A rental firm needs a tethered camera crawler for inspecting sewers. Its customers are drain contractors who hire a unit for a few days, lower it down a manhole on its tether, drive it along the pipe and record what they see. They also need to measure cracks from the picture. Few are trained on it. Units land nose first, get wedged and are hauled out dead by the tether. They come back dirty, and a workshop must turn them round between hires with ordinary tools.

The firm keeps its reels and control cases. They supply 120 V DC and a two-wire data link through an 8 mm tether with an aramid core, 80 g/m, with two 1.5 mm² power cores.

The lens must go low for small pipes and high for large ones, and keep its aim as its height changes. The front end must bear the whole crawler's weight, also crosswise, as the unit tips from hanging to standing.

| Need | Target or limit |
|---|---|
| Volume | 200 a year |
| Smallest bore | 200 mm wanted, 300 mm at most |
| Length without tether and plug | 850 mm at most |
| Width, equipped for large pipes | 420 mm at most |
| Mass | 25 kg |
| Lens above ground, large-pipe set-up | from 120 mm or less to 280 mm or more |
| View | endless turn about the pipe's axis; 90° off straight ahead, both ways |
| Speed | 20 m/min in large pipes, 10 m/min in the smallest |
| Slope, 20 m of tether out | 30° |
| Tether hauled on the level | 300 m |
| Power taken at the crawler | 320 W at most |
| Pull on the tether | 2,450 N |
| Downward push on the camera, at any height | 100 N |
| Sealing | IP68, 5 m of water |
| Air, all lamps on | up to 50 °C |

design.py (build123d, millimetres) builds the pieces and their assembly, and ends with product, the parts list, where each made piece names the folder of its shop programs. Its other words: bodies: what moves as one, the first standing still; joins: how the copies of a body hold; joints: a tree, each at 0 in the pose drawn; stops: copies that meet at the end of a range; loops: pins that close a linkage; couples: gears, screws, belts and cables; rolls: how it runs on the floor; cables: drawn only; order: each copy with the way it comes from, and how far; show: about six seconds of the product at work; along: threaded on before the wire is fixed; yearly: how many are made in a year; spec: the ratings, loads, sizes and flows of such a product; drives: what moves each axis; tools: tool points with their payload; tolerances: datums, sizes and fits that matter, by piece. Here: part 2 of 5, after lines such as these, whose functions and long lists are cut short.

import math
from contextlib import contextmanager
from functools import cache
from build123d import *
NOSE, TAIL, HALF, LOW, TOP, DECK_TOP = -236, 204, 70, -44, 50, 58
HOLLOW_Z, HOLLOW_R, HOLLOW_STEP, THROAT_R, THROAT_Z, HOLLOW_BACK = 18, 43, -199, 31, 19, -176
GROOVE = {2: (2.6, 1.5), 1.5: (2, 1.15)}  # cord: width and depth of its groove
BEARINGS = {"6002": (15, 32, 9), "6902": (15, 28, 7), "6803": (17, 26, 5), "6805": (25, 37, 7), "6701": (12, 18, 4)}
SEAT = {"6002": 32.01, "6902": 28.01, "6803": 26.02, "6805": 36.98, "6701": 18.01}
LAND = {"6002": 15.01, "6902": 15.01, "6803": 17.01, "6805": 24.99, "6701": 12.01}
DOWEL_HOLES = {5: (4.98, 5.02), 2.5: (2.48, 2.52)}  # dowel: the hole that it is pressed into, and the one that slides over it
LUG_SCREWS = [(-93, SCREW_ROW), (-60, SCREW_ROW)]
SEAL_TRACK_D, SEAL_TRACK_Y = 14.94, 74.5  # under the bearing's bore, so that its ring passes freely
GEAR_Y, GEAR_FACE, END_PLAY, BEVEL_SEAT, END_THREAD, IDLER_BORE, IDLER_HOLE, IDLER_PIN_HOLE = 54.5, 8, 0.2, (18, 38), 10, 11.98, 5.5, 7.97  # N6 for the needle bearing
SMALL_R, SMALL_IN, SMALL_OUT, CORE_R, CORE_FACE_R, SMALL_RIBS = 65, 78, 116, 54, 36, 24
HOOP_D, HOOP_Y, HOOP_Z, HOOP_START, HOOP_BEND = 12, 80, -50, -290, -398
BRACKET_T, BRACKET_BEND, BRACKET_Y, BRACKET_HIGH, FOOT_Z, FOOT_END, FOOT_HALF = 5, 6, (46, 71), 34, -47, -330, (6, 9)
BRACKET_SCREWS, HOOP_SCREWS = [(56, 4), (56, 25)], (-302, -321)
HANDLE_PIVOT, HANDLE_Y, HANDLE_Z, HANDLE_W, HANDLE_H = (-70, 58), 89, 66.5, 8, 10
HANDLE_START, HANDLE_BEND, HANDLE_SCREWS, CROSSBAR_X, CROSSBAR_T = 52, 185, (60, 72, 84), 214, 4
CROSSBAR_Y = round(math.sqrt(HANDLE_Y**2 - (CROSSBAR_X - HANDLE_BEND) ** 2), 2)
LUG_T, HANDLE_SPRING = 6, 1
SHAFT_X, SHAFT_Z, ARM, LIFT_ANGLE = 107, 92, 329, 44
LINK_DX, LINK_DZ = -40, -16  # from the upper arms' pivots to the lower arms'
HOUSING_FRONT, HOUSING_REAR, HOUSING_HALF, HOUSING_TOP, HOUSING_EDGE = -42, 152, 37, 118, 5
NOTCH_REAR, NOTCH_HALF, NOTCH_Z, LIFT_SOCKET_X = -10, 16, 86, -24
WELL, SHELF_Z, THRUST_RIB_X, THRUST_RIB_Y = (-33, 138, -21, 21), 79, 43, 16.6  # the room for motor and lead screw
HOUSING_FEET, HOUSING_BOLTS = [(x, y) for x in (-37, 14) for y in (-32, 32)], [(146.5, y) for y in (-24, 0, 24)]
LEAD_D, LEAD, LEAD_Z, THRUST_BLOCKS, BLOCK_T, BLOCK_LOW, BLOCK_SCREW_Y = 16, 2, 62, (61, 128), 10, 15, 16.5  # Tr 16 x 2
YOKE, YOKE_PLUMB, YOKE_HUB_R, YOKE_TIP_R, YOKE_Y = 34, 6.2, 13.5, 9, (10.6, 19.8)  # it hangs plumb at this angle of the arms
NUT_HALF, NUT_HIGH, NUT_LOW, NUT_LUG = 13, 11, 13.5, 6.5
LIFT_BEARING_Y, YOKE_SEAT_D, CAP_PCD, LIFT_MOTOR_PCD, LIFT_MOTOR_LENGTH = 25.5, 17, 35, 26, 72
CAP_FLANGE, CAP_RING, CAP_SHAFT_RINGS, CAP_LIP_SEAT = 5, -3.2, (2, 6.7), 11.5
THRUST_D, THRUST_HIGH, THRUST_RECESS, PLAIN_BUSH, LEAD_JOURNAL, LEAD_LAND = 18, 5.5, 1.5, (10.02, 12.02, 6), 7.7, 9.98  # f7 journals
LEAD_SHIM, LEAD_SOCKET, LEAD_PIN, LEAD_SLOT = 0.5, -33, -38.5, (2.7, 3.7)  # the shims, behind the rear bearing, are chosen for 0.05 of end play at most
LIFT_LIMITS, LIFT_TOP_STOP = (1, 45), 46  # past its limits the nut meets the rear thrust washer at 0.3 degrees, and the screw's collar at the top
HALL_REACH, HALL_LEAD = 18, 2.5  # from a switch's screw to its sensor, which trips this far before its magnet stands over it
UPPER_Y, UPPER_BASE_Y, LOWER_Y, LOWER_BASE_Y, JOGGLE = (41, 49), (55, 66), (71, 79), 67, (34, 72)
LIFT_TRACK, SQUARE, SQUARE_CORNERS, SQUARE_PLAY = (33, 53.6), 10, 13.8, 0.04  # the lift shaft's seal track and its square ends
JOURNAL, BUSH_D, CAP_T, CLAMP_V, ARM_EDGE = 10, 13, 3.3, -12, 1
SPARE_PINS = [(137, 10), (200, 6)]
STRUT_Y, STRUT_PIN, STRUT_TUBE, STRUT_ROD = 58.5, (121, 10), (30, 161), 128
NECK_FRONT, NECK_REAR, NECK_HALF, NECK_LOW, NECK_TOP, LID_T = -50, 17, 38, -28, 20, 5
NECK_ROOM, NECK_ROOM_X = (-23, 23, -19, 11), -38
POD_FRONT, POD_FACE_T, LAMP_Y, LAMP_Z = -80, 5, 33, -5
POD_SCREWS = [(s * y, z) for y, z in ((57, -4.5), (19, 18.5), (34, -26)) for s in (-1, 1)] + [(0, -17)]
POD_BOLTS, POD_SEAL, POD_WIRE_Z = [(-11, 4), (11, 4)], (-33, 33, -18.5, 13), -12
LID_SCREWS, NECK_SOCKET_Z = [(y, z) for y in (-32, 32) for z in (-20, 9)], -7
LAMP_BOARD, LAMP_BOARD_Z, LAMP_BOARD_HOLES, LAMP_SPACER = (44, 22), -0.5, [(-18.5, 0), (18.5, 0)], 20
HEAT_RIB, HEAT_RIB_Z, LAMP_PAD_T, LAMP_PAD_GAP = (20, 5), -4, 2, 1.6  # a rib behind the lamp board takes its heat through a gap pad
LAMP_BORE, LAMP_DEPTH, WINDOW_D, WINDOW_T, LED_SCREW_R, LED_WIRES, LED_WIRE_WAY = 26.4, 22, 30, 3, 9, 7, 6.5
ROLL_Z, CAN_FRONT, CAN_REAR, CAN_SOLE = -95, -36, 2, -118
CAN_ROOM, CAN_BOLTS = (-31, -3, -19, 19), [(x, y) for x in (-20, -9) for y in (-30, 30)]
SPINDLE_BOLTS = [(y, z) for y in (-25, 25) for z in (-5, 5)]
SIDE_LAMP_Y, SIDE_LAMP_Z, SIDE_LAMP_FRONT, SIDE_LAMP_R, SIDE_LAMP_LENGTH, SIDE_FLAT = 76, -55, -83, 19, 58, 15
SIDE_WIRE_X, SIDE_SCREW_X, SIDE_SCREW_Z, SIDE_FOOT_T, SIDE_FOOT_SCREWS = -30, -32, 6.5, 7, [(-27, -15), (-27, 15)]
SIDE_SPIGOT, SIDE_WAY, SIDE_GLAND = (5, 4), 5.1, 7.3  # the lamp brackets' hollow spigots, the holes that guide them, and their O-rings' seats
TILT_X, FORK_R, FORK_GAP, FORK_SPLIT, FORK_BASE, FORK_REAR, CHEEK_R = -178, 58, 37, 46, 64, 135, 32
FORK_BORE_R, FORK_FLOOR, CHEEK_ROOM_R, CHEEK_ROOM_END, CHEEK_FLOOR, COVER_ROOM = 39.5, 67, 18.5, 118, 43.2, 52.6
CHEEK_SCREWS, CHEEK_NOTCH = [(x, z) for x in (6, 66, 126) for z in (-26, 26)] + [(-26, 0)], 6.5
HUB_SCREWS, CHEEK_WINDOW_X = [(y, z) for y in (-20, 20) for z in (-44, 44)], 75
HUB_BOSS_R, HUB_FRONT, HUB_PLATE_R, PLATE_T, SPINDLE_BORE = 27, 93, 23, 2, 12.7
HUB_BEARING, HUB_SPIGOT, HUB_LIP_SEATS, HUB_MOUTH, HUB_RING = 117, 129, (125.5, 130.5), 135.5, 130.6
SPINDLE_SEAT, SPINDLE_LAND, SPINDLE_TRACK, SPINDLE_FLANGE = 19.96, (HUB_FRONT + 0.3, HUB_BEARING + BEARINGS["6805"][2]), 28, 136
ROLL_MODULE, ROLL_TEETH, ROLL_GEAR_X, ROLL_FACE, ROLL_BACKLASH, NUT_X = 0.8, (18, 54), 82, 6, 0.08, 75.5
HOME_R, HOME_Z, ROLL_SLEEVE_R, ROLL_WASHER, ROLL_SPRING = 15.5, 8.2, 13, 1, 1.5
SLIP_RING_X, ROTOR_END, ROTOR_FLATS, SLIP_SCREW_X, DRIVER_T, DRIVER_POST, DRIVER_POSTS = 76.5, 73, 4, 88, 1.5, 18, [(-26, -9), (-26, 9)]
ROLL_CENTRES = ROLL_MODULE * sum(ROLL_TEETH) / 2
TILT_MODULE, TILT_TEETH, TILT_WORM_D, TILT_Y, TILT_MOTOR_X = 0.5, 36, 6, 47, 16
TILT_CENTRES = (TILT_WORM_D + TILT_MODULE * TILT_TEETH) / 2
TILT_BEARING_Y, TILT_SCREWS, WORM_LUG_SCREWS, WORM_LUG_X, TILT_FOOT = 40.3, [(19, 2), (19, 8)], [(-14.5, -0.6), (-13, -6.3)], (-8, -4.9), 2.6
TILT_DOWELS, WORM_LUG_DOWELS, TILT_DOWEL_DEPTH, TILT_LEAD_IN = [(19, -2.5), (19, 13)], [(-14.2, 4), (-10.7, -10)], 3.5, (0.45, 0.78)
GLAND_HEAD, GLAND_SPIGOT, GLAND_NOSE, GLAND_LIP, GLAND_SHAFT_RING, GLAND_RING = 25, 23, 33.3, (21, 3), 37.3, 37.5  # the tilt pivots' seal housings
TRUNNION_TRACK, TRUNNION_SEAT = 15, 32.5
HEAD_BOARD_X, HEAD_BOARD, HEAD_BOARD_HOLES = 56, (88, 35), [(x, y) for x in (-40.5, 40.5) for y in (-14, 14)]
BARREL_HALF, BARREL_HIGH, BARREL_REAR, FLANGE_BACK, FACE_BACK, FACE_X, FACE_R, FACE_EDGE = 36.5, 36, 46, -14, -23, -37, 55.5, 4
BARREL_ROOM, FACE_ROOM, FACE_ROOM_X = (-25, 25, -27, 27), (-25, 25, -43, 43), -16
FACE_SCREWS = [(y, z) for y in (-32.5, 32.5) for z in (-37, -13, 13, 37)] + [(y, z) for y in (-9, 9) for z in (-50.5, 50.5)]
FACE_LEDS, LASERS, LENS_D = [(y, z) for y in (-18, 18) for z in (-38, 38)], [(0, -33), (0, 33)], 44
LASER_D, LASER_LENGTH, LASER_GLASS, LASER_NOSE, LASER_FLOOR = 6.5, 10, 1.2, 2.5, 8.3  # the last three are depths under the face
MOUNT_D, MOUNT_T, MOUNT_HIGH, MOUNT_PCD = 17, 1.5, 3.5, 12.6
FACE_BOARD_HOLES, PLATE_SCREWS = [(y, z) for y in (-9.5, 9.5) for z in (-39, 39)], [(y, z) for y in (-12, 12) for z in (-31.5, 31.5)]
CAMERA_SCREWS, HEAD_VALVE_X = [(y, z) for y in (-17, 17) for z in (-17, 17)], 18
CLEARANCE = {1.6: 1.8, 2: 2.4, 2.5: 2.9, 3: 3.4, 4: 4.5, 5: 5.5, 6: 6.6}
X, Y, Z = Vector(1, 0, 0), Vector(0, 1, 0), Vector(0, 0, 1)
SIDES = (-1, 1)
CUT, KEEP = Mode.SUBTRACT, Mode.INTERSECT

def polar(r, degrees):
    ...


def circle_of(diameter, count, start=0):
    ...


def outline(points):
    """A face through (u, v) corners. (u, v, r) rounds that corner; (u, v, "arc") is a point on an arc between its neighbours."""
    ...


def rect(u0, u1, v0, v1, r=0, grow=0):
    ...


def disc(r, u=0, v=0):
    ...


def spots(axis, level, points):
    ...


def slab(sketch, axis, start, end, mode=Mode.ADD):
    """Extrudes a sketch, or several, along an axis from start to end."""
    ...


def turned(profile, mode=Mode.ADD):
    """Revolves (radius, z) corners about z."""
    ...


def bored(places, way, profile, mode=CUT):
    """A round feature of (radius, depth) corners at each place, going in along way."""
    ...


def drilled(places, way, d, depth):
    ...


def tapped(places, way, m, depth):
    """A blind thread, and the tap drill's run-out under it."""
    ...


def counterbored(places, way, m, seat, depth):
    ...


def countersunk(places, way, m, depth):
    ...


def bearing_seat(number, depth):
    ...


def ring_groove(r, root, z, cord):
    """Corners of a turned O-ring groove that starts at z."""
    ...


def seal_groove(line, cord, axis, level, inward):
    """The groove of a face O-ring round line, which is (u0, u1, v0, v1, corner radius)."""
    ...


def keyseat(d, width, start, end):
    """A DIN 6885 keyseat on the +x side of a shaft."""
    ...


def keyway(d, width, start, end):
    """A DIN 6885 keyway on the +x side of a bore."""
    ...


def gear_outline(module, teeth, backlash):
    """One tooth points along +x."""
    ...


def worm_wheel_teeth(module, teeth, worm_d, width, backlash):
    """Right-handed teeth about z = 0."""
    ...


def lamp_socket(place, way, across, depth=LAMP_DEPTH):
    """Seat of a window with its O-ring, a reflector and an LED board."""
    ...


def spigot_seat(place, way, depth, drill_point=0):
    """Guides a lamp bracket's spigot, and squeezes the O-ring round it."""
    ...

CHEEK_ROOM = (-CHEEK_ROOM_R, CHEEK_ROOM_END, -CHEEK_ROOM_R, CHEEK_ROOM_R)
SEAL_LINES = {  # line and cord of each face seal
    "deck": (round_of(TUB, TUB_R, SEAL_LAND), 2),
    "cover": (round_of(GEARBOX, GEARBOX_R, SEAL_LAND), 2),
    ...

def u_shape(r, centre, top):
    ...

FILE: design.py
# ==== Front hoop and carrying handle


def bent_hoop():
    with BuildPart() as part:
        with BuildLine(Plane.XY.offset(HOOP_Z)):
            Line((HOOP_START, -HOOP_Y), (HOOP_BEND, -HOOP_Y))
            ThreePointArc((HOOP_BEND, -HOOP_Y), (HOOP_BEND - HOOP_Y, 0), (HOOP_BEND, HOOP_Y))
            Line((HOOP_BEND, HOOP_Y), (HOOP_START, HOOP_Y))
        with BuildSketch(Plane((HOOP_START, -HOOP_Y, HOOP_Z), z_dir=X)):
            Circle(HOOP_D / 2)
        sweep()
    return part.part


def make_hoop():
    """Of its brackets' steel, and tempered to a yield of 1100 MPa: the crawler's whole weight on one corner is 820 MPa at the front screw."""
    with BuildPart() as part:
        add(bent_hoop())
        slab(rect(FOOT_END - 3.5, HOOP_START + 5, FOOT_Z, 0, 3.2), "y", -2 * HOOP_Y, 2 * HOOP_Y, CUT)
        drilled([(x, s * HOOP_Y, FOOT_Z) for x in HOOP_SCREWS for s in SIDES], -Z, 4, HOOP_D)
    return part.part


BRACKET_FOOT_PLAN = [(NOSE - 13, BRACKET_Y[0], 3), (-270, HOOP_Y - FOOT_HALF[1], 8), (HOOP_SCREWS[0] - 4, HOOP_Y - FOOT_HALF[1], 20), (FOOT_END, HOOP_Y - FOOT_HALF[0], 1.5), (FOOT_END, HOOP_Y + FOOT_HALF[0], 1.5),
                     (HOOP_SCREWS[0] - 4, HOOP_Y + FOOT_HALF[1], 20), (-263, HOOP_Y + FOOT_HALF[1], 8), (NOSE - 13, BRACKET_Y[1], 3)]


def hoop_bracket(side):
    t, (inner, outer) = BRACKET_T, BRACKET_Y
    toe, heel = NOSE - t - BRACKET_BEND, FOOT_Z + t + BRACKET_BEND
    slab(outline([(side * inner, heel), (side * outer, heel), (side * outer, BRACKET_HIGH, 3), (side * inner, BRACKET_HIGH, 3)]), "x", NOSE - t, NOSE)
    slab(outline([(NOSE, heel), (NOSE, FOOT_Z, t + BRACKET_BEND), (toe, FOOT_Z), (toe, FOOT_Z + t), (NOSE - t, FOOT_Z + t, BRACKET_BEND), (NOSE - t, heel)]), "y", side * inner, side * outer)
    slab(outline([(p[0], side * p[1], *p[2:]) for p in [(toe, inner), *BRACKET_FOOT_PLAN, (toe, outer)]]), "z", FOOT_Z, FOOT_Z + t)
    drilled([(NOSE, side * y, z) for y, z in BRACKET_SCREWS], -X, CLEARANCE[5], t)
    drilled([(x, side * HOOP_Y, FOOT_Z) for x in HOOP_SCREWS], Z, CLEARANCE[4], t)


def make_left_hoop_bracket():
    with BuildPart() as part:
        hoop_bracket(-1)
    return part.part


def make_right_hoop_bracket():
    with BuildPart() as part:
        hoop_bracket(1)
    return part.part


def make_handle():
    out, inside, top = HANDLE_Y + HANDLE_W / 2, HANDLE_Y - HANDLE_W / 2, HANDLE_Z + HANDLE_H
    with BuildPart() as part:
        slab(outline([(HANDLE_START, -out), (HANDLE_BEND, -out), (HANDLE_BEND + out, 0, "arc"), (HANDLE_BEND, out), (HANDLE_START, out),
                      (HANDLE_START, inside), (HANDLE_BEND, inside), (HANDLE_BEND + inside, 0, "arc"), (HANDLE_BEND, -inside), (HANDLE_START, -inside)]), "z", HANDLE_Z, top)
        drilled([(x, s * HANDLE_Y, top) for x in HANDLE_SCREWS for s in SIDES] + [(CROSSBAR_X, s * CROSSBAR_Y, top) for s in SIDES], -Z, 4, HANDLE_H)
    return part.part


def make_handle_link():
    (px, pz), tongue, top, relief = HANDLE_PIVOT, 58, HANDLE_Z + HANDLE_H, SMALL_R + 3
    chord = math.sqrt(relief**2 - tongue**2)
    with BuildPart() as part:
        slab(outline([(px - 11, pz - 11, 9), (px + 13, pz - 11, 6), (px + 24, tongue, 6), (-chord, tongue), (0, relief, "arc"), (chord, tongue), (92, tongue, 2), (92, HANDLE_Z),
                      (HANDLE_START - 0.3, HANDLE_Z), (HANDLE_START - 0.3, top), (px - 11, top, 12)]), "z", -HANDLE_W / 2, HANDLE_W / 2)
        drilled([(px, pz, -HANDLE_W / 2)], Z, 10.1, HANDLE_W)
        drilled([(x, HANDLE_Z, 0) for x in HANDLE_SCREWS], -Y, CLEARANCE[4], HANDLE_Z - tongue)
    return part.part


def make_handle_lug():
    """Both sides take the same piece, countersunk on either face."""
    (px, pz), (first, row), (last, _) = HANDLE_PIVOT, *LUG_SCREWS
    with BuildPart() as part:
        slab(outline([(first - 8, row - 8, 4), (last + 8, row - 8, 4), (last + 8, row + 8, 6), (px + 8, pz - 6, 10), (px + 8, pz + 8, 7.9), (px - 8, pz + 8, 7.9), (px - 8, pz - 6, 10), (first - 8, row + 8, 6)]), "z", 0, LUG_T)
        drilled([(px, pz, 0)], Z, CLEARANCE[6], LUG_T)
        countersunk(spots("z", LUG_T, LUG_SCREWS), -Z, 4, LUG_T)
        countersunk(spots("z", 0, LUG_SCREWS), Z, 4, LUG_T)
    return part.part


def make_handle_pivot():
    # A disc spring on its shoulder presses the link with 600 N. Both pivots hold 2.5 N m, twice what the handle's weight can ask
    end = HANDLE_Y + HANDLE_W / 2 - HALF - LUG_T
    shoulder = end - HANDLE_W - HANDLE_SPRING
    with BuildPart() as part:
        turned([(3.1, 0), (7, 0), (7, shoulder), (5, shoulder), (5, end - 0.3), (4.7, end), (3.1, end)])
    return part.part


def make_crossbar():
    with BuildPart() as part:
        slab(rect(-7, 7, -CROSSBAR_Y - 6.5, CROSSBAR_Y + 6.5, 3), "z", 0, CROSSBAR_T)
        drilled([(0, s * CROSSBAR_Y, 0) for s in SIDES], Z, CLEARANCE[4], CROSSBAR_T)
    return part.part


# ==== Lift


def make_lift_housing():
    half, top, edge = HOUSING_HALF, HOUSING_TOP, HOUSING_EDGE
    with BuildPart() as part:
        slab(outline([(HOUSING_FRONT, -half, 3), (HOUSING_REAR - 7, -half), (HOUSING_REAR, 7 - half), (HOUSING_REAR, half - 7), (HOUSING_REAR - 7, half), (HOUSING_FRONT, half, 3)]), "z", DECK_TOP, top)
        slab(outline([(-half, DECK_TOP), (half, DECK_TOP), (half, top - edge), (half - edge, top), (edge - half, top), (-half, top - edge)]), "x", HOUSING_FRONT, HOUSING_REAR, KEEP)
        slab(outline([(HOUSING_FRONT, DECK_TOP), (HOUSING_REAR, DECK_TOP), (HOUSING_REAR, top - 11), (HOUSING_REAR - 11, top), (HOUSING_FRONT + edge, top), (HOUSING_FRONT, top - edge)]), "y", -half, half, KEEP)
        slab(rect(HOUSING_FRONT - 20, NOTCH_REAR, -NOTCH_HALF, NOTCH_HALF, 8.5), "z", NOTCH_Z, top, CUT)
        for x, y in HOUSING_FEET:
            side = math.copysign(1, y)
            slab(rect(x - (20 if x < 0 else 5.2), x + 5.2, *sorted((y - side * 5.2, y + side * 20)), 5.2), "z", DECK_TOP + 5, top, CUT)
        drilled(spots("z", DECK_TOP, HOUSING_FEET), Z, CLEARANCE[4], 5)
        counterbored(spots("z", top, HOUSING_BOLTS), -Z, 4, 17, top - DECK_TOP)
        # Rooms for the motor and the yoke. Two ribs and the rear wall back the blocks against the lead screw's thrust
        face = THRUST_BLOCKS[0] - BLOCK_T
        slab([rect(WELL[0], THRUST_RIB_X, *WELL[2:], 4.2), rect(THRUST_RIB_X, face, -THRUST_RIB_Y, THRUST_RIB_Y), rect(face, *WELL[1:], 2.2)], "z", DECK_TOP, SHELF_Z, CUT)
        slab([rect(-5, THRUST_RIB_X, -20, 20, 8.5), rect(*THRUST_BLOCKS, -20, 20, 6.5)], "z", SHELF_Z, top - 4, CUT)
        drilled([(LIFT_SOCKET_X, 0, NOTCH_Z)], -Z, 16, NOTCH_Z - SHELF_Z)  # M16 x 1.5 for the socket
        tapped([(x, s * BLOCK_SCREW_Y, SHELF_Z) for x in BLOCK_MIDDLES for s in SIDES], Z, 3, 8.8)
        for s in SIDES:
            seat = half - LIFT_BEARING_Y
            bored([(SHAFT_X, s * half, SHAFT_Z)], -s * Y, [*bearing_seat("6902", seat), (11.5, seat), (11.5, half)])
            tapped([(SHAFT_X + u, s * half, SHAFT_Z + v) for u, v in circle_of(CAP_PCD, 4, 45)], -s * Y, 3, 5.8)
            post_seat((SHAFT_X + LINK_DX, s * half, SHAFT_Z + LINK_DZ), -s * Y, 9.3)
    return part.part


BLOCK_MIDDLES = (THRUST_BLOCKS[0] - BLOCK_T / 2, THRUST_BLOCKS[1] + BLOCK_T / 2)


def post_seat(place, way, depth):
    drilled([place], way, JOURNAL + 0.1, 1.6)
    tapped([place], way, 5, depth + 1.5)


def diamond(flats):
    """A square with its corners on the axes."""
    return circle_of(flats * math.sqrt(2), 4)


def make_lift_shaft():
    """Each end steps down from bearing seat to seal track to square: the bearing passes freely over the track, and the seals over the square and up a cone."""
    end, r, track, tip = UPPER_BASE_Y[1] - 0.2, LAND["6902"] / 2, SEAL_TRACK_D / 2, SQUARE_CORNERS / 2
    half = [(YOKE_SEAT_D / 2, LIFT_BEARING_Y - 0.4), (8.1, LIFT_BEARING_Y), (r, LIFT_BEARING_Y), (r, LIFT_TRACK[0]), (track, LIFT_TRACK[0]), (track, LIFT_TRACK[1]), (tip, UPPER_BASE_Y[0]), (tip, end - 0.4), (tip - 0.4, end), (0, end)]
    with BuildPart() as part:
        turned([(r, -z) for r, z in half[::-1]] + half)
        keyseat(YOKE_SEAT_D, 5, -18, 18)
        for s in SIDES:
            slab(disc(r) - outline(diamond(SQUARE - SQUARE_PLAY)), "z", s * UPPER_BASE_Y[0], s * end, CUT)
            tapped([(0, 0, s * end)], -s * Z, 5, END_THREAD)
    return part.part


def make_lift_cap():
    """z = 0 is the housing's side. As on the axles, two O-rings hold the pressure both ways and a lip seal keeps grit off them."""
    spigot, r, bore = LIFT_BEARING_Y + BEARINGS["6902"][2] - HOUSING_HALF, 13.97, 7.6
    grooves = [p for z in CAP_SHAFT_RINGS for p in ring_groove(bore, 9.15, z, 2)][::-1]
    with BuildPart() as part:
        turned([(11, spigot), (13.6, spigot), (r, spigot + 0.4), *ring_groove(r, 12.8, CAP_RING, 1.5), (r, 0), (21, 0), (21, CAP_FLANGE - 0.5), (20.5, CAP_FLANGE), (14, CAP_FLANGE), (14, 16.5), (13.5, 17),
                (12.3, 17), (12, 16.7), (12, CAP_LIP_SEAT), (bore, CAP_LIP_SEAT), *grooves, (bore, spigot + 1), (11, spigot + 1)])
        drilled(spots("z", 0, circle_of(CAP_PCD, 4, 45)), Z, CLEARANCE[3], CAP_FLANGE)
    return part.part


# The motor turns a lead screw, whose nut swings a yoke on the lift shaft; at 2.4 degrees of lead it locks itself. The rated 22 N m is 830 N on the nut at most:
# 1.4 MPa in its thread and 370 MPa under the yoke's tips. A knock of 80 N m on the folded arms is 2.4 kN, which thread, yoke (80 MPa) and thrust bearings bear
def nut_x(angle):
    """The middle of the nut, from the lift shaft, with the arms at this angle."""
    return -polar(YOKE, angle - YOKE_PLUMB)[1]


def make_lift_yoke():
    """x runs up the arms."""
    (gap, half), bore = YOKE_Y, YOKE_SEAT_D / 2 + 0.02
    plan = (Sketch() + [disc(YOKE_HUB_R), disc(YOKE_TIP_R, 0, -YOKE), outline([(-12, 0), (1.3, -YOKE), (7.3, -YOKE), (7.3, 0)])]).face()
    corners = plan.edges().filter_by(GeomType.LINE).vertices().sort_by(Axis.Y)
    plan = plan.fillet_2d(3.2, corners[:2])
    plan = plan.fillet_2d(6.5, plan.edges().filter_by(GeomType.LINE).vertices().sort_by(Axis.Y)[2:])
    with BuildPart() as part:
        slab(Rot(0, 0, -YOKE_PLUMB) * plan, "z", -half, half)
        slab(rect(-YOKE, YOKE, -2 * YOKE, -YOKE_HUB_R), "z", -gap, gap, CUT)
        bored([(0, 0, -half)], Z, [(bore + 0.48, 0), (bore, 0.48), (bore, 2 * half)])
        keyway(YOKE_SEAT_D, 5, -half, half)
    return part.part


NUT_MAGNETS = [x - SHAFT_X - s * (HALL_REACH + HALL_LEAD) - nut_x(angle) for x, s, angle in zip(BLOCK_MIDDLES, SIDES, LIFT_LIMITS[::-1])]


def make_lead_nut():
    """x is up. The yoke's tips slide upright between its lugs, so they push it along the screw only, and keep it from turning."""
    core, wide, slot = YOKE_Y[0] - 0.1, YOKE_Y[1] - 0.3, YOKE_TIP_R + 0.03
    with BuildPart() as part:
        slab(rect(-NUT_LOW, NUT_HIGH, -core, core), "z", -NUT_HALF, NUT_HALF)
        for s in SIDES:
            slab(rect(-NUT_LUG, NUT_LUG, -wide, wide), "z", s * slot, s * NUT_HALF)
        drilled([(0, 0, -NUT_HALF)], Z, LEAD_D, 2 * NUT_HALF)
        drilled([(-NUT_LOW, 0, round(z, 1)) for z in NUT_MAGNETS], X, 4.1, 2)
    return part.part


LEAD_SHOULDERS = (THRUST_BLOCKS[0] - SHAFT_X + THRUST_HIGH - THRUST_RECESS, THRUST_BLOCKS[1] - SHAFT_X - THRUST_HIGH + THRUST_RECESS - LEAD_SHIM)
LEAD_ENDS = [x - SHAFT_X + s * LEAD_JOURNAL for x, s in zip(THRUST_BLOCKS, SIDES)]
LEAD_COLLAR = round(nut_x(LIFT_TOP_STOP) - NUT_HALF, 1)
LEAD_THREAD = (LEAD_COLLAR + 2 * LEAD, LEAD_SHOULDERS[1])


def make_lead_screw():
    (front, rear), (near, far), start = LEAD_SHOULDERS, LEAD_ENDS, LEAD_THREAD[0]
    tip, r, root = LEAD_D / 2, LEAD_LAND / 2, LEAD_D / 2 - 0.7 * LEAD
    with BuildPart() as part:
        turned([(3.01, near), (4.7, near), (r, near + 0.3), (r, front), (9, front), (9, LEAD_COLLAR), (root, LEAD_COLLAR), (root, start), (tip, start), (tip, rear - 1), (tip - 1, rear),
                (r, rear), (r, far - 0.3), (4.7, far), (0, far), (0, LEAD_SOCKET), (3.01, LEAD_SOCKET)])
        slab(Pos(0, LEAD_PIN) * centred(LEAD_SLOT, LEAD_SLOT[0] / 2), "x", -9, 9, CUT)  # the motor's pin floats in this slot, so no thrust reaches the gearhead
    return part.part


def make_thrust_block():
    """z = 0 is the face toward the nut, and y is up."""
    high = SHELF_Z - LEAD_Z
    with BuildPart() as part:
        slab(rect(-20.7, 20.7, -BLOCK_LOW, high), "z", 0, BLOCK_T)
        chamfer(part.edges().filter_by(Axis.Y).group_by(Axis.Z)[-1], 2)
        seat, pilot = THRUST_D / 2 + 0.02, BLOCK_T - 2
        bored([(0, 0, 0)], Z, [(seat + 0.3, 0), (seat, 0.3), (seat, THRUST_RECESS), (6, THRUST_RECESS), (6, pilot), (8.02, pilot), (8.02, BLOCK_T)])
        drilled(spots("z", 0, circle_of(LIFT_MOTOR_PCD, 4, 45)), Z, CLEARANCE[3], BLOCK_T)
        drilled([(s * BLOCK_SCREW_Y, high, BLOCK_T / 2) for s in SIDES], -Y, CLEARANCE[3], high + BLOCK_LOW)
        tapped([(0, -BLOCK_LOW, BLOCK_T / 2)], Y, 2.5, 4.8)
    return part.part


def upper_arm(side):
    """x runs up the arm from the shaft, and z is the distance from the robot's middle plane. The clamp closes on all four flats of the shaft's square;
    an arm's half of an 80 N m knock presses them with 130 MPa and pulls the screw with 3.4 kN, which is under its preload."""
    (near, far), (base_in, base_out), (arm_in, arm_out) = JOGGLE, UPPER_BASE_Y, UPPER_Y
    profile = outline([(-16, -17), (20, -17, 3), (24, 1, 8), (52, 1, 12), (62, -4, 12), (ARM + 13, -13.4, 12.5), (ARM + 13, 12.6, 12.5), (far, 22, 20), (near, 18, 20), (-16, 18, 5)])
    slab(profile, "z", side * arm_in, side * arm_out)
    chamfer(edges().filter_by_position(Axis.Z, side * arm_out - 0.1, side * arm_out + 0.1), ARM_EDGE)
    slab(profile & rect(-20, far, -30, 30), "z", side * arm_in, side * base_out)
    chamfer(edges().filter_by_position(Axis.Z, side * base_out - 0.1, side * base_out + 0.1), ARM_EDGE)
    plan = [(-20, base_in), (near, base_in), (far, arm_in), (ARM + 20, arm_in), (ARM + 20, arm_out), (far, arm_out), (near, base_out), (-20, base_out)]
    slab(outline([(x, side * z) for x, z in plan]), "y", -30, 30, KEEP)
    slab(rect(-24, -12, -24, -4, 3.2), "z", side * base_in, side * base_out, CUT)  # seat of the clamp screw
    slab(outline(diamond(SQUARE)), "z", side * base_in, side * base_out, CUT)
    slab(outline([(-1.1, -18), (1.1, -18), (1.1, 11), (0, 12.1, "arc"), (-1.1, 11)]), "z", side * base_in, side * base_out, CUT)
    middle = side * (base_in + base_out) / 2
    drilled([(-12, CLAMP_V, middle)], X, CLEARANCE[5], 12)
    tapped([(0, CLAMP_V, middle)], X, 5, 14.3)
    drilled([(ARM, 0, side * arm_in)], side * Z, BUSH_D, arm_out - arm_in)
    drilled(spots("z", side * arm_in, [STRUT_PIN, *SPARE_PINS]), side * Z, 5, arm_out - arm_in)


def make_left_upper_arm():
    with BuildPart() as part:
        upper_arm(-1)
    return part.part


def make_right_upper_arm():
    with BuildPart() as part:
        upper_arm(1)
    return part.part


def lower_arm(side):
    arm_in, arm_out = LOWER_Y
    nose = ARM - math.sqrt(14**2 - 11**2)
    plan = outline([(0, 10), (-10, 0, "arc"), (0, -10), (100, -8), (nose, -11), (ARM + 14, 0, "arc"), (ARM, 14), (75, 20, 150)])
    slab(plan.fillet_2d(8.5, [plan.vertices().sort_by_distance((nose, -11, 0))[0]]), "z", side * LOWER_BASE_Y, side * arm_out)
    chamfer(edges().filter_by_position(Axis.Z, side * arm_out - 0.1, side * arm_out + 0.1), ARM_EDGE)
    slab(outline([(x, side * z) for x, z in ((108, LOWER_BASE_Y), (112, arm_in), (ARM + 20, arm_in), (ARM + 20, LOWER_BASE_Y))]), "y", -30, 30, CUT)
    drilled([(x, 0, side * arm_out) for x in (0, ARM)], -side * Z, BUSH_D, arm_out - LOWER_BASE_Y)


def make_left_lower_arm():
    with BuildPart() as part:
        lower_arm(-1)
    return part.part


def make_right_lower_arm():
    with BuildPart() as part:
        lower_arm(1)
    return part.part


def post(wall, flank_points, shoulder, end):
    """A hollow pivot post with a spigot in the wall; z is the distance from the robot's middle plane."""
    r = JOURNAL / 2
    turned([(2.6, wall - 1.5), (r - 0.3, wall - 1.5), (r, wall - 1.2), (r, wall), *flank_points, (r, shoulder), (r, end - 0.3), (r - 0.3, end), (2.6, end)])


def make_base_post():
    shoulder = LOWER_BASE_Y - 1
    with BuildPart() as part:
        post(HOUSING_HALF, [(15, HOUSING_HALF), (15, HOUSING_HALF + 2), (10.5, 50), (10.5, 53), (8, 54.5), (8, shoulder)], shoulder, LOWER_Y[1] + 0.2)
    return part.part

def make_long_post():
    shoulder = LOWER_Y[0] - 1
    with BuildPart() as part:
        post(NECK_HALF, [(9.5, NECK_HALF), (9.5, NECK_HALF + 2), (6.5, NECK_HALF + 2), (6.5, shoulder)], shoulder, LOWER_Y[1] + 0.2)
    return part.part


def make_short_post():
    shoulder = UPPER_Y[0] - 1
    with BuildPart() as part:
        post(NECK_HALF, [(9, NECK_HALF), (9, shoulder)], shoulder, UPPER_Y[1] + 0.2)
    return part.part


def make_pivot_bush():
    bore, out = JOURNAL / 2 + 0.08, BUSH_D / 2 + 0.04
    with BuildPart() as part:
        turned([(bore, -0.9), (9, -0.9), (9, 0), (out, 0), (out, 7.5), (out - 0.3, 8), (bore, 8)])
    return part.part


def make_pivot_cap():
    with BuildPart() as part:
        turned([(2.75, 0), (9.5, 0), (9.5, 1), (7, CAP_T), (5.6, CAP_T), (2.75, CAP_T - 2.85)])
    return part.part


def strut_post(wall):
    shoulder, end = STRUT_Y - 3.2, STRUT_Y + 3.2
    turned([(2.6, wall), (5.5, wall), (5.5, shoulder), (4, shoulder), (4, end - 0.3), (3.7, end), (2.6, end)])


def make_lower_strut_post():
    with BuildPart() as part:
        strut_post(HOLLOW_R)
    return part.part


def make_upper_strut_post():
    with BuildPart() as part:
        strut_post(UPPER_Y[1])
    return part.part


# ==== Carrier and lamps


def neck_section():
    return outline([(-NECK_HALF, NECK_LOW), (NECK_HALF, NECK_LOW), (NECK_HALF, NECK_TOP - 5), (NECK_HALF - 5, NECK_TOP), (5 - NECK_HALF, NECK_TOP), (-NECK_HALF, NECK_TOP - 5)])


HEAT_RIB_X = NECK_ROOM_X + LAMP_SPACER - LAMP_PAD_GAP


def make_carrier():
    with BuildPart() as part:
        slab(neck_section(), "x", NECK_FRONT, NECK_REAR)
        slab(rect(*NECK_ROOM, 6.5), "x", NECK_ROOM_X, NECK_REAR, CUT)
        slab(Pos(0, HEAT_RIB_Z) * centred(HEAT_RIB, 1.5), "x", NECK_ROOM_X, HEAT_RIB_X)
        seal_groove(*SEAL_LINES["lid"], "x", NECK_REAR, -1)
        seal_groove(*SEAL_LINES["pod"], "x", NECK_FRONT, 1)
        tapped(spots("x", NECK_REAR, LID_SCREWS), -X, 3, 5.8)
        wall = NECK_ROOM_X - NECK_FRONT
        counterbored(spots("x", NECK_ROOM_X, POD_BOLTS), -X, 4, 4, wall)
        drilled([(NECK_FRONT, 0, POD_WIRE_Z)], X, 8, wall)
        tapped([(NECK_ROOM_X, y, LAMP_BOARD_Z + z) for y, z in LAMP_BOARD_HOLES], -X, 2.5, 9.1)
        drilled([((CAN_FRONT + CAN_REAR) / 2, 0, NECK_LOW)], Z, 18, NECK_ROOM[2] - NECK_LOW)
        counterbored(spots("z", NECK_TOP, CAN_BOLTS), -Z, 4, 5, NECK_TOP - NECK_LOW)
        for s in SIDES:
            for x, z in ((0, 0), (LINK_DX, LINK_DZ)):
                post_seat((x, s * NECK_HALF, z), -s * Y, 10.2)
    return part.part


def make_carrier_lid():
    with BuildPart() as part:
        slab(neck_section(), "x", NECK_REAR, NECK_REAR + LID_T)
        drilled([(NECK_REAR, 0, NECK_SOCKET_Z)], X, 16, LID_T)  # M16 x 1.5 for the socket
        countersunk(spots("x", NECK_REAR + LID_T, LID_SCREWS), -X, 3, LID_T)
    return part.part


def pod_outline():
    """A kidney that follows the camera's fork, with an ear for the screw at each end."""
    half = [(32, 20), (47, 13, "arc"), (56.5, 1), (62, -4.5, "arc"), (56.5, -10), (50, -21, "arc"), (38, -29.5), (34, -30.5, "arc"), (30, -29)]
    face = outline([*half, (0, -22, "arc"), *[(-p[0], *p[1:]) for p in half[::-1]], (0, 24.5, "arc")])
    return face.fillet_2d(6.5, face.vertices())


def make_pod():
    with BuildPart() as part:
        slab(pod_outline(), "x", POD_FRONT, NECK_FRONT)
        for s in SIDES:
            lamp_socket((POD_FRONT, s * LAMP_Y, LAMP_Z), X, Z)
        slab(rect(-30.5, 30.5, POD_WIRE_Z - 3.5, LAMP_Z + 4.5, 5.5), "x", NECK_FRONT - 10, NECK_FRONT, CUT)  # wire way
        tapped(spots("x", POD_FRONT, POD_SCREWS), X, 2.5, 6.7)
        tapped(spots("x", NECK_FRONT, POD_BOLTS), -X, 4, 9.2)
    return part.part


def make_pod_face():
    front = POD_FRONT - POD_FACE_T
    with BuildPart() as part:
        slab(pod_outline(), "x", front, POD_FRONT)
        chamfer(part.edges().group_by(Axis.X)[0], 1)
        bored([(front, s * LAMP_Y, LAMP_Z) for s in SIDES], X, [(16.5, 0), (13, 3.5), (13, POD_FACE_T)])
        counterbored(spots("x", front, POD_SCREWS), X, 2.5, 2.8, POD_FACE_T)
    return part.part


def make_rear_housing():
    """The camera's rear housing, under the carrier."""
    low = CAN_SOLE
    with BuildPart() as part:
        slab(u_shape(NECK_HALF, low + NECK_HALF, NECK_LOW), "x", CAN_FRONT, CAN_REAR)
        slab(outline([(CAN_REAR, low + 8), (CAN_REAR - 8, low), (CAN_REAR, low)]), "y", -NECK_HALF, NECK_HALF, CUT)
        slab(rect(*CAN_ROOM, 8.5), "z", ROLL_Z - 9, NECK_LOW, CUT)
        seal_groove(*SEAL_LINES["can"], "z", NECK_LOW, -1)
        tapped(spots("z", NECK_LOW, CAN_BOLTS), -Z, 4, 8.2)
        drilled([(CAN_FRONT, 0, ROLL_Z)], X, 16.02, CAN_ROOM[0] - CAN_FRONT)
        seal_groove(*spindle_seal_line(), "x", CAN_FRONT, 1)
        counterbored([(CAN_REAR, y, ROLL_Z + z) for y, z in SPINDLE_BOLTS], -X, 4, 8.5, CAN_REAR - CAN_FRONT)
        for s in SIDES:
            spigot_seat((SIDE_WIRE_X, s * NECK_HALF, SIDE_LAMP_Z), -s * Y, 28, drill_point=0.93)
            tapped([(x, s * NECK_HALF, SIDE_LAMP_Z + z) for x, z in SIDE_FOOT_SCREWS], -s * Y, 4, 10.2)
    return part.part


def spindle_seal_line():
    (y0, y1, z0, z1, r), cord = SEAL_LINES["spindle"]
    return (y0, y1, z0 + ROLL_Z, z1 + ROLL_Z, r), cord


BEZEL_THREAD = (34, 1, 5.5)  # diameter, pitch, length
BEZEL_RELIEF, BEZEL_BACK, SIDE_FINS, SIDE_TAIL, SIDE_HOLLOW = 2, 7.6, range(17, 36, 6), 15, 33


def make_side_lamp():
    """z runs back from the window; the flat on +x sits on the bracket."""
    r, end, nose = SIDE_LAMP_R, SIDE_LAMP_LENGTH, BEZEL_THREAD[0] / 2
    fins = [p for z in SIDE_FINS for p in ((r, z), (r - 1.5, z), (r - 1.5, z + 2), (r, z + 2))]
    with BuildPart() as part:
        turned([(0, 0), (nose - 0.6, 0), (nose, 0.6), (nose, BEZEL_THREAD[2]), (nose - 0.7, BEZEL_THREAD[2]), (nose - 0.7, 8), (r, 8), *fins, (r, end), (0, end)])
        lamp_socket((0, 0, 0), Z, Y)
        drilled([(LED_WIRES, 0, LAMP_DEPTH)], Z, LED_WIRE_WAY, SIDE_HOLLOW)  # wire way, beside the solid seat that cools the LED
        for s in SIDES:  # the tail is a wedge, to clear the raised arm
            slab(outline([(s * 7, end), (s * 7, end - 2), (s * (r + 1), end - SIDE_TAIL), (s * (r + 1), end)]), "x", -r, r, CUT)
        slab(rect(-r, r, end - 12, end), "x", SIDE_FLAT, r, CUT)
        spigot_seat((SIDE_FLAT, 0, SIDE_WIRE_X - SIDE_LAMP_FRONT), -X, SIDE_FLAT - 1)
        tapped([(SIDE_FLAT, s * SIDE_SCREW_Z, SIDE_SCREW_X - SIDE_LAMP_FRONT) for s in SIDES], -X, 3, 6.8)
    return part.part


def make_lamp_bezel():
    r, nose = SIDE_LAMP_R, BEZEL_THREAD[0] / 2
    with BuildPart() as part:
        turned([(16, -3), (r - 0.6, -3), (r, -2.4), (r, BEZEL_BACK - 0.4), (r - 0.4, BEZEL_BACK), (nose, BEZEL_BACK), (nose, BEZEL_RELIEF), (nose + 0.2, BEZEL_RELIEF), (nose + 0.2, 0), (13.5, 0), (13.5, -0.5)])
    return part.part


def make_lamp_bracket():
    """z = 0 lies on the rear housing. The crawler's whole pull on the lamp adds 450 N to each screw of the foot, a fifth of its preload."""
    high, rear, half = SIDE_LAMP_Y - SIDE_FLAT - NECK_HALF, -19, 20
    spigot, reach = SIDE_SPIGOT
    with BuildPart() as part:
        slab(rect(CAN_FRONT, rear, -half, half), "z", 0, SIDE_FOOT_T)
        chamfer(part.edges().filter_by(Axis.Z), 3)
        slab(rect(CAN_FRONT, -25, -10.5, 10.5), "z", SIDE_FOOT_T, high)
        slab(disc(spigot / 2, SIDE_WIRE_X), "z", -reach, high + reach)  # a spigot with an O-ring at each end of the wire way
        drilled([(SIDE_WIRE_X, 0, -reach)], Z, 3.1, high + 2 * reach)
        counterbored([(SIDE_SCREW_X, s * SIDE_SCREW_Z, 0) for s in SIDES], Z, 3, high - 10, high)
        drilled(spots("z", 0, SIDE_FOOT_SCREWS), Z, CLEARANCE[4], SIDE_FOOT_T)
    return part.part


# ==== Camera head: round pieces on the roll axis have z along the fork's x


def cheek_outline():
    return outline([(FORK_REAR, -CHEEK_R), (FORK_REAR, CHEEK_R), (0, CHEEK_R), (-CHEEK_R, 0, "arc"), (0, -CHEEK_R)])


def make_fork():
    slope, head, spigot = 14, GLAND_HEAD / 2, GLAND_SPIGOT / 2
    with BuildPart() as part:
        slab(outline([(FORK_BASE, slope - FORK_R), (FORK_BASE + slope, -FORK_R), (FORK_REAR, -FORK_R), (FORK_REAR, FORK_R), (FORK_BASE + slope, FORK_R), (FORK_BASE, FORK_R - slope)]), "y", -FORK_SPLIT, FORK_SPLIT)
        slab(disc(FORK_R), "x", FORK_BASE, FORK_REAR, KEEP)
        bored([(FORK_REAR, 0, 0)], -X, [(FORK_BORE_R + 1, 0), (FORK_BORE_R, 1), (FORK_BORE_R, FORK_REAR - FORK_FLOOR)])
        tapped(spots("x", FORK_REAR, HUB_SCREWS), -X, 4, 8.2)
        for s in SIDES:
            slab(cheek_outline() & rect(-CHEEK_R, FORK_BASE, -CHEEK_R, CHEEK_R), "y", s * FORK_GAP, s * FORK_SPLIT)
            slab(rect(*CHEEK_ROOM, CHEEK_ROOM_R), "y", s * CHEEK_FLOOR, s * FORK_SPLIT, CUT)
            seal_groove(*SEAL_LINES["cheek"], "y", s * FORK_SPLIT, -s)
            seat = CHEEK_FLOOR - TILT_BEARING_Y
            lead_in = [(spigot + TILT_LEAD_IN[0], seat), (spigot, seat + TILT_LEAD_IN[1])]
            bored([(0, s * CHEEK_FLOOR, 0)], -s * Y, [(head, 0), (head, seat), *lead_in, (spigot, CHEEK_FLOOR - FORK_GAP)])
            drilled([(CHEEK_WINDOW_X, s * CHEEK_FLOOR, 0)], -s * Y, 12, 6)
            tapped(spots("y", s * FORK_SPLIT, CHEEK_SCREWS), -s * Y, 2.5, 6.2)
        # The right cheek takes the tilt drive, the left one the board
        slab(rect(12, 54, -CHEEK_ROOM_R, 7 - TILT_CENTRES, 2.2), "y", TILT_Y - 5.2, CHEEK_FLOOR, CUT)
        tapped(spots("y", CHEEK_FLOOR, TILT_SCREWS + WORM_LUG_SCREWS), -Y, 2, 4.1)
        drilled(spots("y", CHEEK_FLOOR, TILT_DOWELS + WORM_LUG_DOWELS), -Y, DOWEL_HOLES[2.5][0], TILT_DOWEL_DEPTH)
        tapped([(HEAD_BOARD_X + x, -CHEEK_FLOOR, z) for x, z in HEAD_BOARD_HOLES], Y, 2, 4.1)
    return part.part


def make_cheek_cover():
    """z is the distance from the roll axis."""
    edge = 6
    with BuildPart() as part:
        slab(cheek_outline(), "z", FORK_SPLIT, FORK_R)
        slab(disc(FORK_R), "x", -CHEEK_R, FORK_REAR, KEEP)
        tip = Plane.XZ * outline([(CHEEK_R + 1, FORK_R - edge - 1), (CHEEK_R + 1, FORK_R + 1), (CHEEK_R - edge - 1, FORK_R + 1)])
        revolve(Rot(0, 0, 90) * tip, Axis.Z, 180, mode=CUT)
        slab(rect(*CHEEK_ROOM, CHEEK_ROOM_R), "z", FORK_SPLIT, COVER_ROOM, CUT)
        counterbored(spots("z", FORK_R, CHEEK_SCREWS[:-1]), -Z, 2.5, FORK_R - FORK_SPLIT - 2.5, FORK_R - FORK_SPLIT)
        slab(rect(-CHEEK_R - 5, CHEEK_SCREWS[-1][0] + 2.7, -2.7, 2.7, 2.7), "z", FORK_SPLIT + CHEEK_NOTCH, FORK_R, CUT)  # the tip's screw lies in an open notch
        drilled(spots("z", FORK_SPLIT, CHEEK_SCREWS[-1:]), Z, CLEARANCE[2.5], CHEEK_NOTCH)
    return part.part


HUB_PLATE_SCREWS = circle_of(2 * HUB_PLATE_R, 3, 60)


def make_fork_hub():
    """+x is the top, where the roll motor lies."""
    rear, spigot, seat = FORK_REAR + 5, FORK_BORE_R - 0.04, SEAT["6805"] / 2
    with BuildPart() as part:
        turned([(seat + 0.3, HUB_FRONT), (HUB_BOSS_R, HUB_FRONT), (HUB_BOSS_R, HUB_SPIGOT), (spigot - 0.5, HUB_SPIGOT), (spigot, HUB_SPIGOT + 0.5), *ring_groove(spigot, 38.3, HUB_RING, 1.5), (spigot, FORK_REAR),
                (FORK_R, FORK_REAR), (FORK_R, rear - 3.5), (FORK_R - 3.5, rear), (32, rear), (32, HUB_MOUTH), (19.4, HUB_MOUTH), (19, HUB_MOUTH - 1), (19, HUB_LIP_SEATS[0]), (seat, HUB_LIP_SEATS[0] - 0.5),
                (seat, HUB_BEARING), (16.5, HUB_BEARING), (16.5, HUB_FRONT + 7), (seat, HUB_FRONT + 7), (seat, HUB_FRONT + 0.3)])
        slab(disc(8.5, ROLL_CENTRES), "z", HUB_FRONT, HUB_SPIGOT, CUT)
        tapped(spots("z", HUB_FRONT, HUB_PLATE_SCREWS), Z, 2.5, 6.7)
        countersunk([(z, y, rear) for y, z in HUB_SCREWS], -Z, 4, 5)
    return part.part


def make_spindle():
    """The gap round the slip ring joins the carrier's air to the head's, so that one valve fills and one sensor watches both."""
    back, gear, (land, shoulder) = CAN_FRONT - TILT_X, ROLL_GEAR_X, SPINDLE_LAND
    seat, r, track, bore = SPINDLE_SEAT / 2, LAND["6805"] / 2, SPINDLE_TRACK / 2, SPINDLE_BORE / 2
    with BuildPart() as part:
        turned([(bore, NUT_X), (9.4, NUT_X), (10, NUT_X + 0.6), (10, gear - 1.5), (9.3, gear - 1.5), (9.3, gear + 0.5), (seat, gear + 0.5), (seat, land), (12.1, land), (r, land + 0.4), (r, shoulder),
                (track - 0.4, shoulder), (track, shoulder + 1), (track, SPINDLE_FLANGE), (31, SPINDLE_FLANGE), (31, back), (7.99, back), (7.99, back + 3.6), (7.6, back + 4), (bore, back + 4)])
        keyseat(20, 3, gear + 1.5, gear + 9.5)
        drilled([(-10, 0, SLIP_SCREW_X)], X, 3, 5)
        drilled([(z, y, back) for y, z in SPINDLE_BOLTS], -Z, 4, 6)
    return part.part


SPACER_ENDS, SPACER_COLLAR = (HUB_FRONT + BEARINGS["6805"][2], HUB_BEARING), (107, 110)


def make_bearing_spacer():
    """As long as the hub between its shoulders: the locknut clamps both inner rings through it, and not through the balls. Its collar keeps it in line while the spindle slides in."""
    (start, end), (near, far) = SPACER_ENDS, SPACER_COLLAR
    with BuildPart() as part:
        turned([(12.55, start), (14.1, start), (14.1, near), (16.2, near), (16.2, far), (14.1, far), (14.1, end), (12.55, end)])
    return part.part


# The roll gear is a slip clutch: a wave spring presses it on its keyed hub with 300 N, and it slips at 1.3 N m, before the motor's gearhead is harmed.
def make_roll_gear():
    recess = ROLL_WASHER + ROLL_SPRING
    with BuildPart() as part:
        slab(gear_outline(ROLL_MODULE, ROLL_TEETH[1], ROLL_BACKLASH), "z", 0, ROLL_FACE)
        bored([(0, 0, 0)], Z, [(16.5, 0), (16.5, recess), (ROLL_SLEEVE_R, recess), (ROLL_SLEEVE_R, ROLL_FACE - 0.4), (ROLL_SLEEVE_R + 0.4, ROLL_FACE)])
    return part.part


def make_clutch_hub():
    """z = 0 is the roll gear's face. It carries the home magnet, which so keeps its place when the gear slips."""
    start, end, r = ROLL_WASHER, HUB_FRONT - ROLL_GEAR_X, ROLL_SLEEVE_R - 0.02
    with BuildPart() as part:
        turned([(10.02, start), (r - 0.4, start), (r, start + 0.4), (r, ROLL_FACE), (HOME_R, ROLL_FACE), (HOME_R, end - 0.4), (14, end - 0.4), (14, end), (10.4, end), (10.02, end - 0.38)])
        keyway(20, 3, start, end)
        drilled([(0, HOME_R, HOME_Z)], -Y, 3.1, 2.1)
    return part.part


def make_rotor_driver():
    """Its slot turns the slip ring's rotor by the flats, and leaves the rotor's end free for its leads."""
    (x, y), half = DRIVER_POSTS[1], ROTOR_FLATS / 2 + 0.15
    with BuildPart() as part:
        slab(outline([(x - 4.5, -y - 5.5, 3), (5, -5, 1.5), (5, 5, 1.5), (x - 4.5, y + 5.5, 3)]), "z", 0, DRIVER_T)
        slab(rect(-3.2, 8, -half, half, 0.8), "z", 0, DRIVER_T, CUT)
        drilled(spots("z", 0, DRIVER_POSTS), Z, CLEARANCE[3], DRIVER_T)
    return part.part


def make_roll_pinion():
    with BuildPart() as part:
        slab(gear_outline(ROLL_MODULE, ROLL_TEETH[0], ROLL_BACKLASH), "z", 0, ROLL_FACE)
        slab(disc(5), "z", -4.5, 0)
        drilled([(0, 0, -4.5)], Z, 3.02, 10.5)
        drilled([(5, 0, -2.4)], -X, 3, 4)
    return part.part


def make_roll_motor_plate():
    with BuildPart() as part:
        slab([disc(HUB_BOSS_R + 1), disc(9.5, ROLL_CENTRES), *[disc(6, *p) for p in DRIVER_POSTS]], "z", 0, PLATE_T)
        drilled(spots("z", 0, DRIVER_POSTS), Z, 4.2, PLATE_T)
        drilled([(0, 0, 0)], Z, 35, PLATE_T)
        drilled([(ROLL_CENTRES, 0, 0)], Z, 6.2, PLATE_T)
        drilled([(ROLL_CENTRES, s * 5.5, 0) for s in SIDES], Z, 2.2, PLATE_T)
        drilled(spots("z", 0, HUB_PLATE_SCREWS), Z, CLEARANCE[2.5], PLATE_T)
    return part.part


def face_outline(grow=0):
    half, r = BARREL_HALF + grow, FACE_R + grow
    corner = math.sqrt(r**2 - half**2)
    return outline([(half, -corner), (half, corner), (0, r, "arc"), (-half, corner), (-half, -corner), (0, -r, "arc")])


RIBS = range(-28, 29, 7)


def make_barrel():
    with BuildPart() as part:
        slab(face_outline(), "x", FACE_BACK, FLANGE_BACK)
        slab(outline([(FLANGE_BACK, -BARREL_HIGH), (BARREL_REAR, -BARREL_HIGH, 8), (BARREL_REAR, BARREL_HIGH, 8), (FLANGE_BACK, BARREL_HIGH)]), "y", -BARREL_HALF, BARREL_HALF)
        for s in SIDES:  # cooling ribs; the underside keeps a seat for its valve
            slab([rect(FLANGE_BACK + 3, BARREL_REAR + 5, y - 2.2, y + 2.2, 2.2) for y in RIBS if s > 0 or abs(y) > 10], "z", s * (BARREL_HIGH - 1.8), s * BARREL_HIGH, CUT)
        slab(rect(*FACE_ROOM, 9), "x", FACE_BACK, FACE_ROOM_X, CUT)
        slab(rect(*BARREL_ROOM, 8.5), "x", FACE_ROOM_X, BARREL_REAR - 4, CUT)
        seal_groove(*SEAL_LINES["face"], "x", FACE_BACK, 1)
        tapped(spots("x", FACE_BACK, FACE_SCREWS), X, 2.5, 6.7)
        tapped(spots("x", FACE_ROOM_X, PLATE_SCREWS), X, 2.5, 5.3)
        wall = TRUNNION_SEAT - BARREL_ROOM[1]
        for s in SIDES:
            drilled([(0, s * BARREL_HALF, 0)], -s * Y, GLAND_SPIGOT + 1, BARREL_HALF - TRUNNION_SEAT)  # room for the tilt gland's nose
        slab(rect(-6.6, 6.6, -4.52, 4.52, 2.2), "y", TRUNNION_SEAT - TRUNNION_FLATS - 0.1, TRUNNION_SEAT, CUT)  # takes the drive trunnion's flats
        seat, shank = TRUNNION_FLATS + GROOVE[1.5][1], CLEARANCE[4] / 2
        bored([(0, TRUNNION_SEAT, 0)], -Y, [(4.25, 0), (4.25, seat), (shank, seat), (shank, wall)])  # with the seat of an O-ring
        bored([(0, -TRUNNION_SEAT, 0)], Y, [(6.7, 0), (6.5, 0.2), (6.5, TRUNNION_RELIEF), (6, TRUNNION_RELIEF), (6, wall)])  # O-ring seat and M12 x 1 for the wire trunnion
        drilled([(HEAD_VALVE_X, 0, -BARREL_HIGH)], Z, 6, BARREL_HIGH + BARREL_ROOM[2])
    return part.part


AIMING_SCREWS = circle_of(MOUNT_PCD, 3, 90)


def make_laser_mount():
    """Three screws rock it on an O-ring, by 1.2 mrad for 10 degrees of a screw. Both beams are set parallel on a target at 5 m, and the screws are then locked."""
    with BuildPart() as part:
        turned([(LASER_D / 2 + 0.05, 0), (MOUNT_D / 2, 0), (MOUNT_D / 2, MOUNT_T), (4.2, MOUNT_T), (4.2, MOUNT_HIGH), (LASER_D / 2 + 0.05, MOUNT_HIGH)])
        drilled(spots("z", 0, AIMING_SCREWS), Z, CLEARANCE[2], MOUNT_T)
    return part.part


def make_faceplate():
    with BuildPart() as part:
        slab(face_outline(), "x", FACE_X, FACE_BACK)
        chamfer(part.edges().group_by(Axis.X)[0], FACE_EDGE)
        thick = FACE_BACK - FACE_X
        bored([(FACE_X, 0, 0)], X, [(LENS_D / 2 + 1.55, 0), (LENS_D / 2 + 0.05, 1.5), (LENS_D / 2 + 0.05, 4.5), (19.5, 4.5), (19.5, thick)])
        bored(spots("x", FACE_X, FACE_LEDS), X, [(7.55, 0), (6.55, 1), (6.55, 3), (5, 3), (5, thick)])
        glass, room, pocket, lip = LASER_D / 2 + 0.05, LASER_D / 2 + 0.25, MOUNT_D / 2 + 0.5, LASER_NOSE - 0.3
        bored(spots("x", FACE_X, LASERS), X, [(glass, 0), (glass, LASER_GLASS), (2.1, LASER_GLASS), (2.1, lip), (room, lip), (room, LASER_FLOOR), (pocket, LASER_FLOOR), (pocket, thick)])
        tapped([(FACE_X + LASER_FLOOR, y + u, z + v) for y, z in LASERS for u, v in AIMING_SCREWS], -X, 2, 4.3)
        for y, z in FACE_SCREWS:  # each screw lies in a notch that opens to the rim
            notch = Location((y, z), 90 * math.copysign(1, z) if abs(y) < 20 else 90 - 90 * math.copysign(1, y)) * rect(-2.7, 12, -2.7, 2.7, 2.7)
            slab(notch, "x", FACE_X, FACE_BACK - 4, CUT)
        drilled(spots("x", FACE_BACK, FACE_SCREWS), -X, CLEARANCE[2.5], 4)
        tapped(spots("x", FACE_BACK, FACE_BOARD_HOLES), -X, 2, 4.1)
        slab(rect(-10, 10, FACE_WIRES - 2.7, FACE_WIRES + 2.7, 2.7), "x", FACE_BACK - 1.5, FACE_BACK, CUT)  # clears the face board's solder joints
    return part.part


def make_camera_plate():
    with BuildPart() as part:
        slab(rect(-24, 24, -35.5, 35.5, 6), "z", 0, 1.5)
        drilled([(0, 0, 0)], Z, 36, 1.5)
        drilled(spots("z", 0, PLATE_SCREWS), Z, CLEARANCE[2.5], 1.5)
        drilled(spots("z", 0, CAMERA_SCREWS), Z, CLEARANCE[2], 1.5)
        drilled([(0, s * FACE_WIRES, 0) for s in SIDES], Z, 4, 1.5)
    return part.part


TRUNNION_R, TRUNNION_LEAD, TRUNNION_FLATS, TRUNNION_THREAD, TRUNNION_RELIEF, TRUNNION_SLOT = LAND["6701"] / 2, 0.7, 4, 7.5, 2, 1.8


def make_tilt_gland():
    """Pressed into the fork, with its nose in the barrel's side. A lip seal keeps grit off the O-ring behind it; both run on the trunnion's ground track. z is the distance from the roll axis."""
    head, spigot, bore, lip, floor = GLAND_HEAD / 2 + 0.015, GLAND_SPIGOT / 2 - 0.03, TRUNNION_TRACK / 2 + 0.1, GLAND_LIP[0] / 2, GLAND_NOSE + GLAND_LIP[1]
    seat, deep = SEAT["6701"] / 2, GROOVE[1.5][1]
    with BuildPart() as part:
        turned([(lip, GLAND_NOSE), (spigot, GLAND_NOSE), *ring_groove(spigot, GLAND_SPIGOT / 2 - deep, GLAND_RING, 1.5), (spigot, TILT_BEARING_Y), (head - 0.2, TILT_BEARING_Y), (head, TILT_BEARING_Y + 0.2), (head, CHEEK_FLOOR),
                (seat + 0.3, CHEEK_FLOOR), (seat, CHEEK_FLOOR - 0.3), (seat, TILT_BEARING_Y), (bore, TILT_BEARING_Y), *ring_groove(bore, 8.7, GLAND_SHAFT_RING, 1.5)[::-1], (bore, floor), (lip, floor)])
    return part.part


def trunnion_track():
    """From its seat in the barrel to the bearing; z is the distance from the roll axis."""
    r = TRUNNION_TRACK / 2
    return [(r - 0.3, TRUNNION_SEAT), (r, TRUNNION_SEAT + TRUNNION_LEAD), (r, TILT_BEARING_Y - 0.2), (6.9, TILT_BEARING_Y - 0.2), (6.9, TILT_BEARING_Y), (TRUNNION_R, TILT_BEARING_Y)]


# The tilt wheel is a slip clutch: two disc springs in series press it on the trunnion's shoulder with 600 N, and it slips at 0.7 N m when the camera is knocked.
TILT_WHEEL_Y, TRUNNION_TAPS, CLUTCH_RECESS, CLUTCH_SPRING = (TILT_BEARING_Y + 4.2, TILT_Y + 2.2), {3: 6.1, 4: 9.7}, 1.5, 0.8
CLUTCH_END, WIRE_TRUNNION_END = TILT_WHEEL_Y[1] - CLUTCH_RECESS + 2 * CLUTCH_SPRING, TILT_BEARING_Y + 6.5


def make_drive_trunnion():
    start, seat, end = TRUNNION_SEAT - TRUNNION_FLATS, TILT_WHEEL_Y[0], CLUTCH_END
    with BuildPart() as part:
        turned([(0, start), (5.7, start), (6, start + 0.3), (6, TRUNNION_SEAT), *trunnion_track(), (TRUNNION_R, seat), (2.98, seat), (2.98, end), (0, end)])
        slab([rect(-7, 7, s * 4.5, s * 7) for s in SIDES], "z", start, TRUNNION_SEAT, CUT)
        tapped([(0, 0, start)], Z, 4, TRUNNION_TAPS[4])
        tapped([(0, 0, end)], -Z, 3, TRUNNION_TAPS[3])
    return part.part


def make_wire_trunnion():
    start, end = TRUNNION_SEAT - TRUNNION_THREAD, WIRE_TRUNNION_END
    with BuildPart() as part:
        turned([(3.5, start), (5.4, start), (6, start + 0.6), (6, TRUNNION_SEAT - TRUNNION_RELIEF), (5.3, TRUNNION_SEAT - TRUNNION_RELIEF), (5.3, TRUNNION_SEAT), *trunnion_track(), (TRUNNION_R, end - 0.3), (5.7, end), (4, end), (3.5, end - 0.5)])
        slab(rect(-7, 7, -1.1, 1.1), "z", end - TRUNNION_SLOT, end, CUT)
    return part.part


def make_tilt_wheel():
    start, end = (y - TILT_Y for y in TILT_WHEEL_Y)
    with BuildPart() as part:
        worm_wheel_teeth(TILT_MODULE, TILT_TEETH, TILT_WORM_D, 2 * end, 0.05)
        slab(disc(6.8), "z", start, -end)
        bored([(0, 0, end)], -Z, [(6.5, 0), (6.5, CLUTCH_RECESS), (3, CLUTCH_RECESS), (3, end - start)])
    return part.part


TILT_WORM_THREAD, TILT_WORM_HUB, TILT_WORM_NOSE = (-4, 2.6), 5.6, (12, TILT_MOTOR_X - 2.05)
